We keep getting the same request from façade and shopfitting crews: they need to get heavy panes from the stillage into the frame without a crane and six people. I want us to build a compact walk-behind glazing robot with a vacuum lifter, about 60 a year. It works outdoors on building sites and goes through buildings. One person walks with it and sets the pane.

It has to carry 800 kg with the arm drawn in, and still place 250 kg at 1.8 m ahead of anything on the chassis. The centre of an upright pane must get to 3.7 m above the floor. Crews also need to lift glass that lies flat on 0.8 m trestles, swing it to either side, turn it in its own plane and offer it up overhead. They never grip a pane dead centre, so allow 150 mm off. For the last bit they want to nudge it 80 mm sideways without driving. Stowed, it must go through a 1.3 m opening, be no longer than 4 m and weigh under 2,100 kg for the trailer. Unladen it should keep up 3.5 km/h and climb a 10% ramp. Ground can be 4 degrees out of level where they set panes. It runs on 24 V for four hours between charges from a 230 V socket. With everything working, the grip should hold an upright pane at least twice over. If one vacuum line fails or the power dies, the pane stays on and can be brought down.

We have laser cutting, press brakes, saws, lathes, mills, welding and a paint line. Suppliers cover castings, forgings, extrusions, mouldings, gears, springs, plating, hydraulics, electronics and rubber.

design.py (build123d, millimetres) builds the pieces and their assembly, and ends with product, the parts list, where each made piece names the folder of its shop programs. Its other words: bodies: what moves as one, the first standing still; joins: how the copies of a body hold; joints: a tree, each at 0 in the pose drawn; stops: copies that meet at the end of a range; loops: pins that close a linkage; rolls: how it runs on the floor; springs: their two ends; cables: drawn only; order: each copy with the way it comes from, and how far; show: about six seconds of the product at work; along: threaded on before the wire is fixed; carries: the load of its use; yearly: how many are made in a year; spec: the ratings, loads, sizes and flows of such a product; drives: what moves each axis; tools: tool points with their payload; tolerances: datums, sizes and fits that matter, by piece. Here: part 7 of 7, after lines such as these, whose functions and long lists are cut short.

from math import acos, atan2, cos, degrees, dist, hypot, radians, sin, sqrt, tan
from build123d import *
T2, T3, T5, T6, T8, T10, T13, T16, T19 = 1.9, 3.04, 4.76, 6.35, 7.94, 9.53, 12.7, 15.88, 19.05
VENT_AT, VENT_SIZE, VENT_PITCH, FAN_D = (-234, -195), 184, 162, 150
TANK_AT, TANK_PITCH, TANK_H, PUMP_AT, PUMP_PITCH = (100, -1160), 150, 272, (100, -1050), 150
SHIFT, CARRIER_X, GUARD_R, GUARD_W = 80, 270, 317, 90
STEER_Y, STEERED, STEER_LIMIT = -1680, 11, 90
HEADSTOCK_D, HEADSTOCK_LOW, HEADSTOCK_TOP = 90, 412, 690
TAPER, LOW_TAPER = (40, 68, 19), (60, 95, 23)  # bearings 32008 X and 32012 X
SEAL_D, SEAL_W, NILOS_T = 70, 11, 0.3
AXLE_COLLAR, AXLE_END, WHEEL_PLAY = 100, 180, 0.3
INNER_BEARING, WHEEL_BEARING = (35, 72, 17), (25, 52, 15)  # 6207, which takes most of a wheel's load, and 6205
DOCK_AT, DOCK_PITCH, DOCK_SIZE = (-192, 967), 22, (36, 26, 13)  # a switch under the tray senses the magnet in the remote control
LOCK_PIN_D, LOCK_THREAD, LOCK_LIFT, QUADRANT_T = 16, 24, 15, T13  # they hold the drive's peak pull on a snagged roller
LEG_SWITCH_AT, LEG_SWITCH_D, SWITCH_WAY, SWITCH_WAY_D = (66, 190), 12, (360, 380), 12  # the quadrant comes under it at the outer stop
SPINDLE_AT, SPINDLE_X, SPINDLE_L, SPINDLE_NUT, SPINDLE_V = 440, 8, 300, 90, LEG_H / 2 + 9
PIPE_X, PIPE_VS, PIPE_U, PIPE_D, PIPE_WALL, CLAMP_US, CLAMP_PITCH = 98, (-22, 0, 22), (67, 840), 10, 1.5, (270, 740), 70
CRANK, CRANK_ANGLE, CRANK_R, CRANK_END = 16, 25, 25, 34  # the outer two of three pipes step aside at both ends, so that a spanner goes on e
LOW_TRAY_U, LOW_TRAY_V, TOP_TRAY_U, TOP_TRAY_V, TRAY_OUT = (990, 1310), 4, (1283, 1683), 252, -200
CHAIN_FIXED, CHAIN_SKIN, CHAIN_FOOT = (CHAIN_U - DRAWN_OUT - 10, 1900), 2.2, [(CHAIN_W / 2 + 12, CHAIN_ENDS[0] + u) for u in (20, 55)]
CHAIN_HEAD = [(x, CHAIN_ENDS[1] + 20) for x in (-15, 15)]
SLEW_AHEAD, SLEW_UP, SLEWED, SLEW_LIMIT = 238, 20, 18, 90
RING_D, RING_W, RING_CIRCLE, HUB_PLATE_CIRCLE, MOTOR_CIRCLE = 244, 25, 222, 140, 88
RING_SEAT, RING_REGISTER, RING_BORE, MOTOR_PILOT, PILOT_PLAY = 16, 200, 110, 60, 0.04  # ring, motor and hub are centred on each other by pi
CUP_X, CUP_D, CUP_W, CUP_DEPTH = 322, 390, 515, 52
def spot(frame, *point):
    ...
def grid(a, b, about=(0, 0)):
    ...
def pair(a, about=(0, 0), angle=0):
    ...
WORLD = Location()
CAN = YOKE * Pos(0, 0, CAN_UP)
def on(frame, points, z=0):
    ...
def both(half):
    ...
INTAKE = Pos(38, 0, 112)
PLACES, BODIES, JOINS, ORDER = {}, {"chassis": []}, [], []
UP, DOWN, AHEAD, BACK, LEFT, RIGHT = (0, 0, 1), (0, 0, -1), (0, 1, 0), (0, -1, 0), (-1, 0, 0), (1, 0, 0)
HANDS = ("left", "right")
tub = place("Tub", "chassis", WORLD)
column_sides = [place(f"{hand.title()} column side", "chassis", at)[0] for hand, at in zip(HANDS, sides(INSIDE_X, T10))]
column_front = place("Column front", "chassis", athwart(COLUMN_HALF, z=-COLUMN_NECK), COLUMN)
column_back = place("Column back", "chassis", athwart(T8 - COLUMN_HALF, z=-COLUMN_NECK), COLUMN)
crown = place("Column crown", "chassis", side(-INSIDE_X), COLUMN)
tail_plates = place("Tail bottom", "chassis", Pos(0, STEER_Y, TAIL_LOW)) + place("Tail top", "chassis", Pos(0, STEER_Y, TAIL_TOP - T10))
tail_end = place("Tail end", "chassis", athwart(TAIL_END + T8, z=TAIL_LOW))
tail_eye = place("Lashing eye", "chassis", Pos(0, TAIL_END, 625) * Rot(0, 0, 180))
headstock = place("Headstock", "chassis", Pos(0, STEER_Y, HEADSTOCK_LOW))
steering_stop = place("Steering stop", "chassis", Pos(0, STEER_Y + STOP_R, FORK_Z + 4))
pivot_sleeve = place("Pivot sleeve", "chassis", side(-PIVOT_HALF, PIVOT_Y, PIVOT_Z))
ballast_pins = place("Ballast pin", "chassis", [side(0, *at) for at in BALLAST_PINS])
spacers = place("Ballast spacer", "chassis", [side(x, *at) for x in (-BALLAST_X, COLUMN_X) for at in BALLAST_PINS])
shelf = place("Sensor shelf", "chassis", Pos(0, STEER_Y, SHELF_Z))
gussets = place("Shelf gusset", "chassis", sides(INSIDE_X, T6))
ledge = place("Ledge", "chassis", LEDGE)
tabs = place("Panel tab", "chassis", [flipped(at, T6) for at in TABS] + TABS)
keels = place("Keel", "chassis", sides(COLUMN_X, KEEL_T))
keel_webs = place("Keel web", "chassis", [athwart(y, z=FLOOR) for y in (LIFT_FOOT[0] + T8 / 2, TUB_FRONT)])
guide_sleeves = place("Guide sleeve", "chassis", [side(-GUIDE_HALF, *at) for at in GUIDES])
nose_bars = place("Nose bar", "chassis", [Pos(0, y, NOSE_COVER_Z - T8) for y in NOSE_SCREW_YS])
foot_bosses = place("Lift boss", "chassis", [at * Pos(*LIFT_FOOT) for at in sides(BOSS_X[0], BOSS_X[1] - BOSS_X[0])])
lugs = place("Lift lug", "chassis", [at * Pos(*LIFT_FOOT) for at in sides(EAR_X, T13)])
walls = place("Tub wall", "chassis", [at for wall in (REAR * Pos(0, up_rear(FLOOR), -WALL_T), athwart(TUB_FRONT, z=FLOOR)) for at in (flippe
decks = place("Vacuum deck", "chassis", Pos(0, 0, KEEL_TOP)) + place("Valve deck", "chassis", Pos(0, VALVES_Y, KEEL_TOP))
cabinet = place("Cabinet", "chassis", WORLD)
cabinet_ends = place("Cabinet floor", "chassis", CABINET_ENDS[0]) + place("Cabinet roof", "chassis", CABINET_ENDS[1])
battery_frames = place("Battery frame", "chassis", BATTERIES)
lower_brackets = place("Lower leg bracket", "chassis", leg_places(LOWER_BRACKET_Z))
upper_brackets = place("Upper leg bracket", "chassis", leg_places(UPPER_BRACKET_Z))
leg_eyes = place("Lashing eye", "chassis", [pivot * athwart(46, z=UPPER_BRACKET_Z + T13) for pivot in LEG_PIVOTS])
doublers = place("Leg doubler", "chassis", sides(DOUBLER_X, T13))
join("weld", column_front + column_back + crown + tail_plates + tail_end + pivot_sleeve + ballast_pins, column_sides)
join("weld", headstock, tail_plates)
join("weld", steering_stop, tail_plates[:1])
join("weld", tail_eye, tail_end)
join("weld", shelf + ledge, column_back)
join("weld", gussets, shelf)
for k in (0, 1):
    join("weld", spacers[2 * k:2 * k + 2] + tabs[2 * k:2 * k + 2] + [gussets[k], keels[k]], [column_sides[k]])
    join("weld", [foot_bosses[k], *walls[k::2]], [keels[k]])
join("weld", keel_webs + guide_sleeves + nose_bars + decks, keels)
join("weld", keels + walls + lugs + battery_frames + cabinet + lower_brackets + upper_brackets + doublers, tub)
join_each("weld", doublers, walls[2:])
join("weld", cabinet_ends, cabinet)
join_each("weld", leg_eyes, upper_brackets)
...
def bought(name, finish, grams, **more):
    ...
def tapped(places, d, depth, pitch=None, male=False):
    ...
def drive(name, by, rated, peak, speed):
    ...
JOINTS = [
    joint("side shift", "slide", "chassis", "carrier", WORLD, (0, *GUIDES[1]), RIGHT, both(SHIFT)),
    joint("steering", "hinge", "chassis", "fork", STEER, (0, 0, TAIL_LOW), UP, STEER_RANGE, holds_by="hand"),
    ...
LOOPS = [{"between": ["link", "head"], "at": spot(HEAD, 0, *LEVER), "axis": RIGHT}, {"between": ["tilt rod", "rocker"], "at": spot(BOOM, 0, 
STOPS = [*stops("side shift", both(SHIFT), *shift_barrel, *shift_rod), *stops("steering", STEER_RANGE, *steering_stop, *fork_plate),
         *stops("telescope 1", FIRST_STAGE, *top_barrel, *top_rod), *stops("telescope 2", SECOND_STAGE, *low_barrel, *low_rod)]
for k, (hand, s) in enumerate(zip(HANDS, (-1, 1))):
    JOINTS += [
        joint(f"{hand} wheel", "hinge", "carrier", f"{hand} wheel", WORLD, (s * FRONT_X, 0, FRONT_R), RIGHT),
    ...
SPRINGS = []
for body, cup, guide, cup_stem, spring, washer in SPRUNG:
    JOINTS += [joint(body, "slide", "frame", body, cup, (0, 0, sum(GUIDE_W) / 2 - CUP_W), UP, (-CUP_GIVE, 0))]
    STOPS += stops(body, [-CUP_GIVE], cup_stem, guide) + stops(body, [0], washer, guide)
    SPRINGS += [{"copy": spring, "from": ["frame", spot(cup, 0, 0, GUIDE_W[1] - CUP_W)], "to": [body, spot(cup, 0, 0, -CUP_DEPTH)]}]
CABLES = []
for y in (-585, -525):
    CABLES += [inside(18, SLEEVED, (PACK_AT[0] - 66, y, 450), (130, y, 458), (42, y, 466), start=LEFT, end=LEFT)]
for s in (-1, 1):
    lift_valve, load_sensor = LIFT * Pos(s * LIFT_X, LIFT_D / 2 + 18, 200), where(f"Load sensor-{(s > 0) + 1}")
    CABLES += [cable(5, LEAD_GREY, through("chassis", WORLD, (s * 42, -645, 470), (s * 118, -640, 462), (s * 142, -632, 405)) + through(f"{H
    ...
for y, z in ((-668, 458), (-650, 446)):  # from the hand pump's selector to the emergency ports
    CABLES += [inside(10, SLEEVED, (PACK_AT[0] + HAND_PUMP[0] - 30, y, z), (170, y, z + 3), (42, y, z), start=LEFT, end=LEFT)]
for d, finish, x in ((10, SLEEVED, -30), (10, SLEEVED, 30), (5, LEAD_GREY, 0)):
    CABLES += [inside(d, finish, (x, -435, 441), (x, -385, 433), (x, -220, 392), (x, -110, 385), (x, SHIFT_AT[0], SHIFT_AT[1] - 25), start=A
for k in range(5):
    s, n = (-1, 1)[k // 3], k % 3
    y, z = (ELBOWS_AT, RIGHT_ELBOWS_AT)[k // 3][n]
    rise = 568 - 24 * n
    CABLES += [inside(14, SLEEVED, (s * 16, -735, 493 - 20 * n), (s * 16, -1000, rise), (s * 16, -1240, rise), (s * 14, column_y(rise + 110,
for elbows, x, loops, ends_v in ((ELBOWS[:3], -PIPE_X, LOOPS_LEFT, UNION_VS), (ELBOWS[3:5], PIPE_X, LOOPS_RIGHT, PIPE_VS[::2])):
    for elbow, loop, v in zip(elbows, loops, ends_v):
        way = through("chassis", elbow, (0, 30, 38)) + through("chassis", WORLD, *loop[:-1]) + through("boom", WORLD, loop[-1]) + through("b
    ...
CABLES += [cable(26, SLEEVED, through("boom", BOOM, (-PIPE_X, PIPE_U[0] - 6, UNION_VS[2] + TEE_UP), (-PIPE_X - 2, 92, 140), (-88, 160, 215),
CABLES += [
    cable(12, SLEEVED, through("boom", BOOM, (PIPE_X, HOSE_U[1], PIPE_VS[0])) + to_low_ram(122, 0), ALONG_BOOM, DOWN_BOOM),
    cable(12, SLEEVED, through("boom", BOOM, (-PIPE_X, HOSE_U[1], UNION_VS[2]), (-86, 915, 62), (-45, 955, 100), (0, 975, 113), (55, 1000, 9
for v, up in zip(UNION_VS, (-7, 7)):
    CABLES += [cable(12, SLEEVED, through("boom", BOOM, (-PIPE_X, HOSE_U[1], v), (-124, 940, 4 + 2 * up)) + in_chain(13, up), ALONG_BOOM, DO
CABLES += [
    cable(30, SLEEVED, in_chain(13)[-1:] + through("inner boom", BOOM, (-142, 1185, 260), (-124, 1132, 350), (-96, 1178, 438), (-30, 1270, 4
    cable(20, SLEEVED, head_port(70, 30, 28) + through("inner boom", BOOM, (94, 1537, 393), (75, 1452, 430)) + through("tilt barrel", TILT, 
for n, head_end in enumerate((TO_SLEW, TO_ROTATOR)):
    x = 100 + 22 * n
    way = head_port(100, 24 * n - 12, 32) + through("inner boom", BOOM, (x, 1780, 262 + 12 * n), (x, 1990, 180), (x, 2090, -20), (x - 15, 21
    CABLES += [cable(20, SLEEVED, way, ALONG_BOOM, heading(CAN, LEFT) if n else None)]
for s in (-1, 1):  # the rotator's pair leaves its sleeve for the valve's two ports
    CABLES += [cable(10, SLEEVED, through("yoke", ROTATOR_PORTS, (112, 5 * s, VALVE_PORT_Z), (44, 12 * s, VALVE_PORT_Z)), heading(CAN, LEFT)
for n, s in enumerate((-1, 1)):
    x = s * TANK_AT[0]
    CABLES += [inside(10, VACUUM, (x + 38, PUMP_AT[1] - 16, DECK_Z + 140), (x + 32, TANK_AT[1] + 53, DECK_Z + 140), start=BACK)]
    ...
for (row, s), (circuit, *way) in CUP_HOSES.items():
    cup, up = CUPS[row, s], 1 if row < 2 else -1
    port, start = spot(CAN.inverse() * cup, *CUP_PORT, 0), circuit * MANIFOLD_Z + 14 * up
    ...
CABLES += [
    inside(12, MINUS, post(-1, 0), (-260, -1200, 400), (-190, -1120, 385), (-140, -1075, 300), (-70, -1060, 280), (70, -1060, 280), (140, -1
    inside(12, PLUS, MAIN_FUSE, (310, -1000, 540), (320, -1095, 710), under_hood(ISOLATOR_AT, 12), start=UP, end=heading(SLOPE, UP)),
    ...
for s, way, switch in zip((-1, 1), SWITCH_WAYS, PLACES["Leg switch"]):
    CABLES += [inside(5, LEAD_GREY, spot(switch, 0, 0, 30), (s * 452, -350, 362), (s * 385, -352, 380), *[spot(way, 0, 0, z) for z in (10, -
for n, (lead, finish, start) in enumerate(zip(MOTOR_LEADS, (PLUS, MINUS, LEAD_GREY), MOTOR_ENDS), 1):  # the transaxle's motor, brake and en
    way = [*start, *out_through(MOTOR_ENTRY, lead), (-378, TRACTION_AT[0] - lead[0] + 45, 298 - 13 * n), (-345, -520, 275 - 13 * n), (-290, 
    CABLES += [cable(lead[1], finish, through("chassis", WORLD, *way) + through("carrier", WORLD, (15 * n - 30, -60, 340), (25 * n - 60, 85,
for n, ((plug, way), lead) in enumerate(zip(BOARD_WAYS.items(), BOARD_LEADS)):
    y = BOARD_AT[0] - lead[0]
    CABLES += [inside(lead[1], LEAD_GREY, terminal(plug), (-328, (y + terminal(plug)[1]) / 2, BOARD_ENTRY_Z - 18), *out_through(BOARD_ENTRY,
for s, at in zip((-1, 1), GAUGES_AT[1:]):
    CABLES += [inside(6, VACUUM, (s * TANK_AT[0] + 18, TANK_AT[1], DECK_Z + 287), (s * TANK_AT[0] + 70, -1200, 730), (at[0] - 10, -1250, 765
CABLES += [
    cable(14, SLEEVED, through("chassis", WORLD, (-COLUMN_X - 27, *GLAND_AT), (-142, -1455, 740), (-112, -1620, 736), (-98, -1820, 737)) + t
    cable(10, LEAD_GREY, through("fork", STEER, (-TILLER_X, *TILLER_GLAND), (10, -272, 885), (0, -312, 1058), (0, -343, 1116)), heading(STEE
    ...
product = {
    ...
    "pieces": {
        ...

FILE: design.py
        "Cable chain fixed run": bought(CHAIN, "#3a3c3a plastic", 700, material="PA6", threads=tapped(on(WORLD, CHAIN_FOOT, LOW_TRAY_V + 8), 5, 8)),
        "Cable chain moving run": bought(CHAIN, "#3a3c3a plastic", 1900, material="PA6", threads=tapped(on(WORLD, CHAIN_HEAD, TOP_TRAY_V), 5, 5)),
        "Front slot trim": bought("self-adhesive rubber edge strip 20 x 4, 450 long", "black rubber", 45, material="rubber EPDM"),
        "Rear slot trim": bought("self-adhesive rubber edge strip 20 x 4, 220 long", "black rubber", 22, material="rubber EPDM"),
        "Seam strip": bought("self-adhesive rubber strip 24 x 2, 184 long", "black rubber", 10, material="rubber EPDM"),
        "Cabinet seal": bought("self-adhesive closed-cell foam strip 11 x 6, 326 long", "black rubber", 3, material="foam"),
        "Lamp base": bought(TOWER, "light grey plastic", 70, material="PC", threads=tapped([WORLD], 16, 14, 1.5, True)),
        "Green lamp": bought(TOWER, "#20d0a0 plastic", 30, material="PC"),
        "Amber lamp": bought(TOWER, "#f09018 plastic", 30, material="PC"),
        "Red lamp": bought(TOWER, "#d01020 plastic", 30, material="PC"),
        "Lamp top": bought(TOWER, "white plastic", 20, material="PC"),
        "Lamp nut": bought("lock nut M16 x 1.5", "nickel", 8, material="brass", threads=tapped([Pos(0, 0, 6)], 16, 6, 1.5)),
        "Charge gauge": bought("battery charge gauge 24 V", "white plastic", 90, material="ABS"),
        "Vacuum gauge": bought("vacuum gauge 52 with low-vacuum sounder on its own cell", "white plastic", 120, material="ABS"),
        "Stop button": bought("emergency stop button 24 V 6 A", "red plastic", 90, material="PA6"),
        "Isolator": bought("battery isolator switch 24 V 250 A", "black plastic", 200, material="PA6"),
        "Fan": bought("fan 24 V 6 W", "black plastic", 350, material="PA6", threads=tapped(on(WORLD, grid(VENT_PITCH, VENT_PITCH)), 5, 14)),
        "Lock plunger body": bought(PLUNGER, ZINC, 95, material="steel", threads=tapped([WORLD], LOCK_THREAD, 12, 1.5, True)),
        "Lock plunger pin": bought(PLUNGER, "stainless steel", 140, material="steel"),
        "Leg switch": bought("inductive proximity switch M12 x 1, 24 V, with lock nut, IP67", "nickel", 30, material="brass", threads=tapped([WORLD], LEG_SWITCH_D, T13 - 1, 1, True)),
        "Dock switch": bought("coded magnetic safety switch 24 V, IP67, with brass thread inserts", "black plastic", 40, material="PBT-GF30", threads=tapped(on(WORLD, pair(DOCK_PITCH)), 4, 8)),
        "Battery": bought("sealed lead-acid battery 12 V 135 Ah", "dark grey plastic", 39000, material="ABS"),
        "Power pack": bought("hydraulic power pack 24 V 3 kW, with relief valve at 200 bar, hand pump with three-way selector, return filter and 12 l tank", BLACK, 31000, material="steel"),
        "Valve block": bought("proportional valve block 24 V 40 W, four sections, an outlet for the head and two emergency ports with shuttle valves, CAN, with sensor inputs", "steel", 14000, material="steel"),
        "Charger": bought("enclosed battery charger, 230 V to 24 V 25 A", "aluminium", 3200, material="aluminium"),
        "Slope sensor": bought("two-axis inclinometer 24 V, CAN, IP67", "black plastic", 160, material="PBT-GF30"),
        "Vacuum tank": bought("vacuum reserve tank 2.5 l with check valve", "grey paint", 2900, material="steel", threads=tapped([Pos(0, 0, TANK_H)], 12, 15, 1.5)),
        "Vacuum valve": bought("3/2 solenoid valve 24 V 8 W, normally open from tank to cups, with vent silencer, filter and vacuum switch", "brass", 400, material="brass", threads=tapped([WORLD], 12, 10, 1.5, True)),
        "Vacuum pump": bought("diaphragm vacuum pump 24 V 48 W", "aluminium", 1700, material="aluminium", threads=tapped([INTAKE], 12, 12, 1.5)),
        "Water trap": bought("water trap with float valve", "clear", 60, material="PC", threads=tapped([WORLD], 12, 10, 1.5, True)),
        "Traction controller": bought("traction controller 24 V 275 A, CAN", "black plastic", 1500, material="aluminium"),
        "Contactor": bought("contactor 24 V 250 A", "black plastic", 600, material="PA6"),
        "Control fuse": bought("strip fuse 15 A in its holder", "black plastic", 150, material="PA6"),
        "Terminal fuses": bought("clamp-on battery terminal with fuses 250 A and 40 A under insulating caps", "black plastic", 260, material="brass"),
        "Remote socket": bought("socket 24 V for the remote control's charging and stand-by lead, CAN, with sprung lid, IP67", "black plastic", 80, material="PA6"),
        "Remote receiver": bought("radio receiver 24 V 2 W for the remote control, CAN, with stop relay, IP67", "black plastic", 180, material="PA6"),
        "Remote control": bought("radio remote control with two joysticks, suction and two-key release, stop button, dock magnet and its own battery, IP65", "#e8d89a plastic", 800, material="PA6-GF30"),
        "Standoff": {"bought": "STANDOFF M3x12"},
        "Battery rod": {"bought": "ROD M8x250"},
        "Washer M16": {"bought": "ISO7089 M16"},
        "Leg spindle": bought("hexagon screw DIN 933 M12 x 300, grade 8.8", ZINC, 235, material="steel", threads=tapped([WORLD], 12, SPINDLE_L, male=True)),
        "Spindle nut": bought("hexagon coupling nut M12 x 90, unplated", "steel", 120, material="steel", threads=tapped([Pos(0, 0, SPINDLE_NUT)], 12, SPINDLE_NUT)),
        "Pad insert": {"bought": "INSERT M5x6"},
        "Set screw M8x12 with thread lock": {"bought": "ISO4026 M8x12"},
        "Set screw M6x12 with thread lock": {"bought": "ISO4026 M6x12"},
        "Wing screw M6x16 with nylon patch": bought("wing screw DIN 316 M6 x 16", ZINC, 11, material="steel", threads=tapped([WORLD], 6, 16, male=True)),
        "Button screw M4x8 with nylon patch": {"bought": "ISO7380 M4x8"},
        "Button screw M4x12 with nylon patch": {"bought": "ISO7380 M4x12"},
        "Button screw M5x8 with nylon patch": {"bought": "ISO7380 M5x8"},
        "Button screw M5x12 with nylon patch": {"bought": "ISO7380 M5x12"},
        "Button screw M5x16 with nylon patch": {"bought": "ISO7380 M5x16"},
        "Button screw M6x8 with thread lock": {"bought": "ISO7380 M6x8"},
        "Button screw M6x12 with thread lock": {"bought": "ISO7380 M6x12"},
        "Button screw M6x16 with thread lock": {"bought": "ISO7380 M6x16"},
        "Button screw M8x12 with thread lock": {"bought": "ISO7380 M8x12"},
        "Button screw M8x16 with thread lock": {"bought": "ISO7380 M8x16"},
        "Cap screw M3x8": {"bought": "ISO4762 M3x8"},
        "Cap screw M5x30 with nylon patch": {"bought": "ISO4762 M5x30"},
        "Cap screw M6x40 with thread lock": {"bought": "ISO4762 M6x40"},
        "Cap screw M8x20 with thread lock": {"bought": "ISO4762 M8x20"},
        "Cap screw M8x55 with thread lock": {"bought": "ISO4762 M8x55"},
        "Cap screw M10x25 with thread lock": {"bought": "ISO4762 M10x25"},
        "Cap screw M10x40 with thread lock": {"bought": "ISO4762 M10x40"},
        "Cap screw M12x35 with thread lock": {"bought": "ISO4762 M12x35"},
        "Cap screw M12x40 with thread lock": {"bought": "ISO4762 M12x40"},
        "Clinch nut M4": {"bought": "CLINCH M4"},
        "Clinch nut M5": {"bought": "CLINCH M5"},
        "Clinch nut M6": {"bought": "CLINCH M6"},
        "Countersunk screw M5x12 with nylon patch": {"bought": "ISO10642 M5x12"},
        "Countersunk screw M6x12 with thread lock": {"bought": "ISO10642 M6x12"},
        "Countersunk screw M12x35 with thread lock": {"bought": "ISO10642 M12x35"},
        "Hex bolt M6x12 with thread lock": {"bought": "ISO4017 M6x12"},
        "Hex bolt M8x20 with thread lock": {"bought": "ISO4017 M8x20"},
        "Hex bolt M10x25 with thread lock": {"bought": "ISO4017 M10x25"},
        "Hex bolt M12x20 with thread lock": {"bought": "ISO4017 M12x20"},
        "Hex bolt M12x30 with thread lock": {"bought": "ISO4017 M12x30"},
        "Hex bolt M12x35 with thread lock": {"bought": "ISO4017 M12x35"},
        "Hex bolt M16x40 with thread lock": {"bought": "ISO4017 M16x40"},
        "Hex bolt M20x40 with thread lock": {"bought": "ISO4017 M20x40"},
        "Lock nut M8": {"bought": "ISO7040 M8"},
        "Lock nut M12": {"bought": "ISO7040 M12"},
        "Lock nut M16": {"bought": "ISO7040 M16"},
    },
    "bodies": BODIES,
    "joins": JOINS,
    "joints": JOINTS,
    "loops": LOOPS,

    "stops": STOPS,
    "springs": SPRINGS,
    "drives": [
        *[drive(f"{hand} wheel", transaxle + [hub], 200, 450, 255) for hand, hub in zip(HANDS, hubs)],  # one motor drives both through the differential
        drive("side shift", shift_barrel + shift_rod, 14000, 17500, 10),
        drive("lift", [lift_barrels[0], lift_rods[0]], 44000, 49000, 3),  # what both cylinders give with the boom right up; the right one works beside the one named
        drive("telescope 1", top_barrel + top_rod, 21000, 23000, 50),
        drive("telescope 2", low_barrel + low_rod, 21000, 23000, 50),
        drive("tilt", tilt_barrel + tilt_rod, 7700, 8500, 5),
        drive("slew", slew_housing + slew_shaft, 5000, 5300, 6),
        drive("rotation", rotator_motor + rotator_shaft, 1300, 1400, 6),
    ],
    # Load: the sensors read the lift cylinders' pistons, behind the holding valves, so also while the lift stands. The encoder stops the boom short of both ends
    # of their stroke, and less pressure than the empty boom gives counts as an overload. They hold the load to 800 kg drawn in, 400 at 900 out and 300 at full
    # reach, 1.5 times safe against tipping.
    # Travel: with vacuum on the cups, the traction controller creeps at 0.25 m/s, and speeds up and brakes at 0.3 m/s2 at most.
    # Legs in: with a pane on, the boom stops at 10 degrees, and the slew where a slope of 6 degrees would tip the robot at full lock and side shift (at 30 with 800 kg).
    # Legs out, by both switches, and the rollers run down to the floor: they only back up the wheels, within which the weight stays. A pane slewed by more than 30 degrees
    # goes above 30 degrees of lift only with the tiller within 30 of straight and the shift centred; travel is then locked, and the horn sounds if the tiller is turned.
    # Slope: with a pane on, at 2 degrees with the legs in and 5 with them out, the sensor sounds the horn and stops travel (but for backing out), side shift, and what
    # would raise, slew or run out the pane.
    # Shift: below 30 degrees of lift, a pane slews past 75 degrees only with the chassis 30 or more over to the pane's side, clear of the tyre, and the shift then stays there. A pane slewed that far can't pass 30 degrees of lift, up or down.
    # Dock: while the remote control lies in its tray only its stop button works, and the boom stops at 30 degrees, with its tail 120 above it.
    "tools": [{"on": spine[0], "at": spot(CAN, 0, CUP_W, 0), "payload_kg": 800}],
    "rolls": {"along": AHEAD, "wheels": [[f"{hand} wheel", tyre] for hand, tyre in zip(HANDS, front_tyres)] + [[f"{hand} rear wheel", tyre] for hand, tyre in zip(HANDS, rear_tyres)]},
    "cables": CABLES,
    "order": ORDER,
    "show": [
        {"move": {"telescope 1": -500, "slew": -SLEWED, "steering": -STEERED}, "seconds": 1},
        {"move": {"tilt": -80, "lift": -10, "telescope 2": 500}, "seconds": 1.2},
        {"move": {"tilt": -30, "lift": 28, "rotation": 90}, "seconds": 1.5},
        {"move": {"roll": 400}, "seconds": 0.8},
        {"move": {"telescope 1": -160, "side shift": SHIFT, "slew": 20}, "seconds": 1},
    ],
    "tolerances": {  # these faces, the pins' bores and all threads are masked for coating
        "Headstock": {"general": "ISO 2768-mK", "datums": [(52, 0, 0), (0, 0, 15)], "features": [{"at": (0, 0, z), "size": "JS7", "position": 0.05, "ra": 1.6} for z in (15, HEADSTOCK_TOP - HEADSTOCK_LOW - 10)]},
        "Stem": {"general": "ISO 2768-mK", "datums": [(33, 0, HEADSTOCK_LOW + SEAL_W)], "features": [{"at": (LOW_TAPER[0] / 2, 0, HEADSTOCK_LOW + SEAL_W + 10), "size": "js6", "ra": 0.8},
                                                                                                       {"at": (TAPER[0] / 2, 0, HEADSTOCK_TOP - 12), "size": "h6", "ra": 0.8}]},
        "Rear axle": {"general": "ISO 2768-mK", "features": [{"at": (bearing[0] / 2, 0, z), "size": "h6", "ra": 0.8}
                                                             for bearing, seat in ((INNER_BEARING, AXLE_COLLAR + 10), (WHEEL_BEARING, AXLE_END - 8)) for z in both(seat)]},
        **{name: {"general": "ISO 2768-mK", "features": [{"at": (0, 0, 10), "size": "H7", "ra": 1.6}]} for name in ("Pivot sleeve", "Guide sleeve", "Nose sleeve", "Link sleeve", "Nose boss", "Head sleeve")},
        "Rotator flange": {"general": "ISO 2768-mK", "datums": [(RING_D / 2 - 5, 0, RING_SEAT), (0, 0, 10)],
                           "features": [{"at": (0, 0, 10), "size": "H7", "ra": 1.6}, {"at": ((RING_REGISTER - PILOT_PLAY) / 2, 0, (RING_SEAT + T19) / 2), "size": "h7", "position": 0.05, "ra": 1.6}]},
    },
    "carries": [{"on": [f"Suction cup plate-{k + 1}" for k in range(len(CUPS))], "newtons": 5000}],  # what the load chart allows at this reach, 1.5 times safe against tipping
    "spec": {"grams": 1600000, "volts": 24, "watts": 600, "run_hours": 4, "use": "outdoor",
             "flows": [{"of": "oil", "bar": 200, "in": spot(at, aside, 0, 2), "out": spot(at, aside, 0, PIPE_U[1] - PIPE_U[0] - 2), "bore": PIPE_D - 2 * PIPE_WALL}
                       for pipe, aside in (("Oil pipe", 0), ("Cranked oil pipe", CRANK)) for at in PLACES[pipe]]},
}
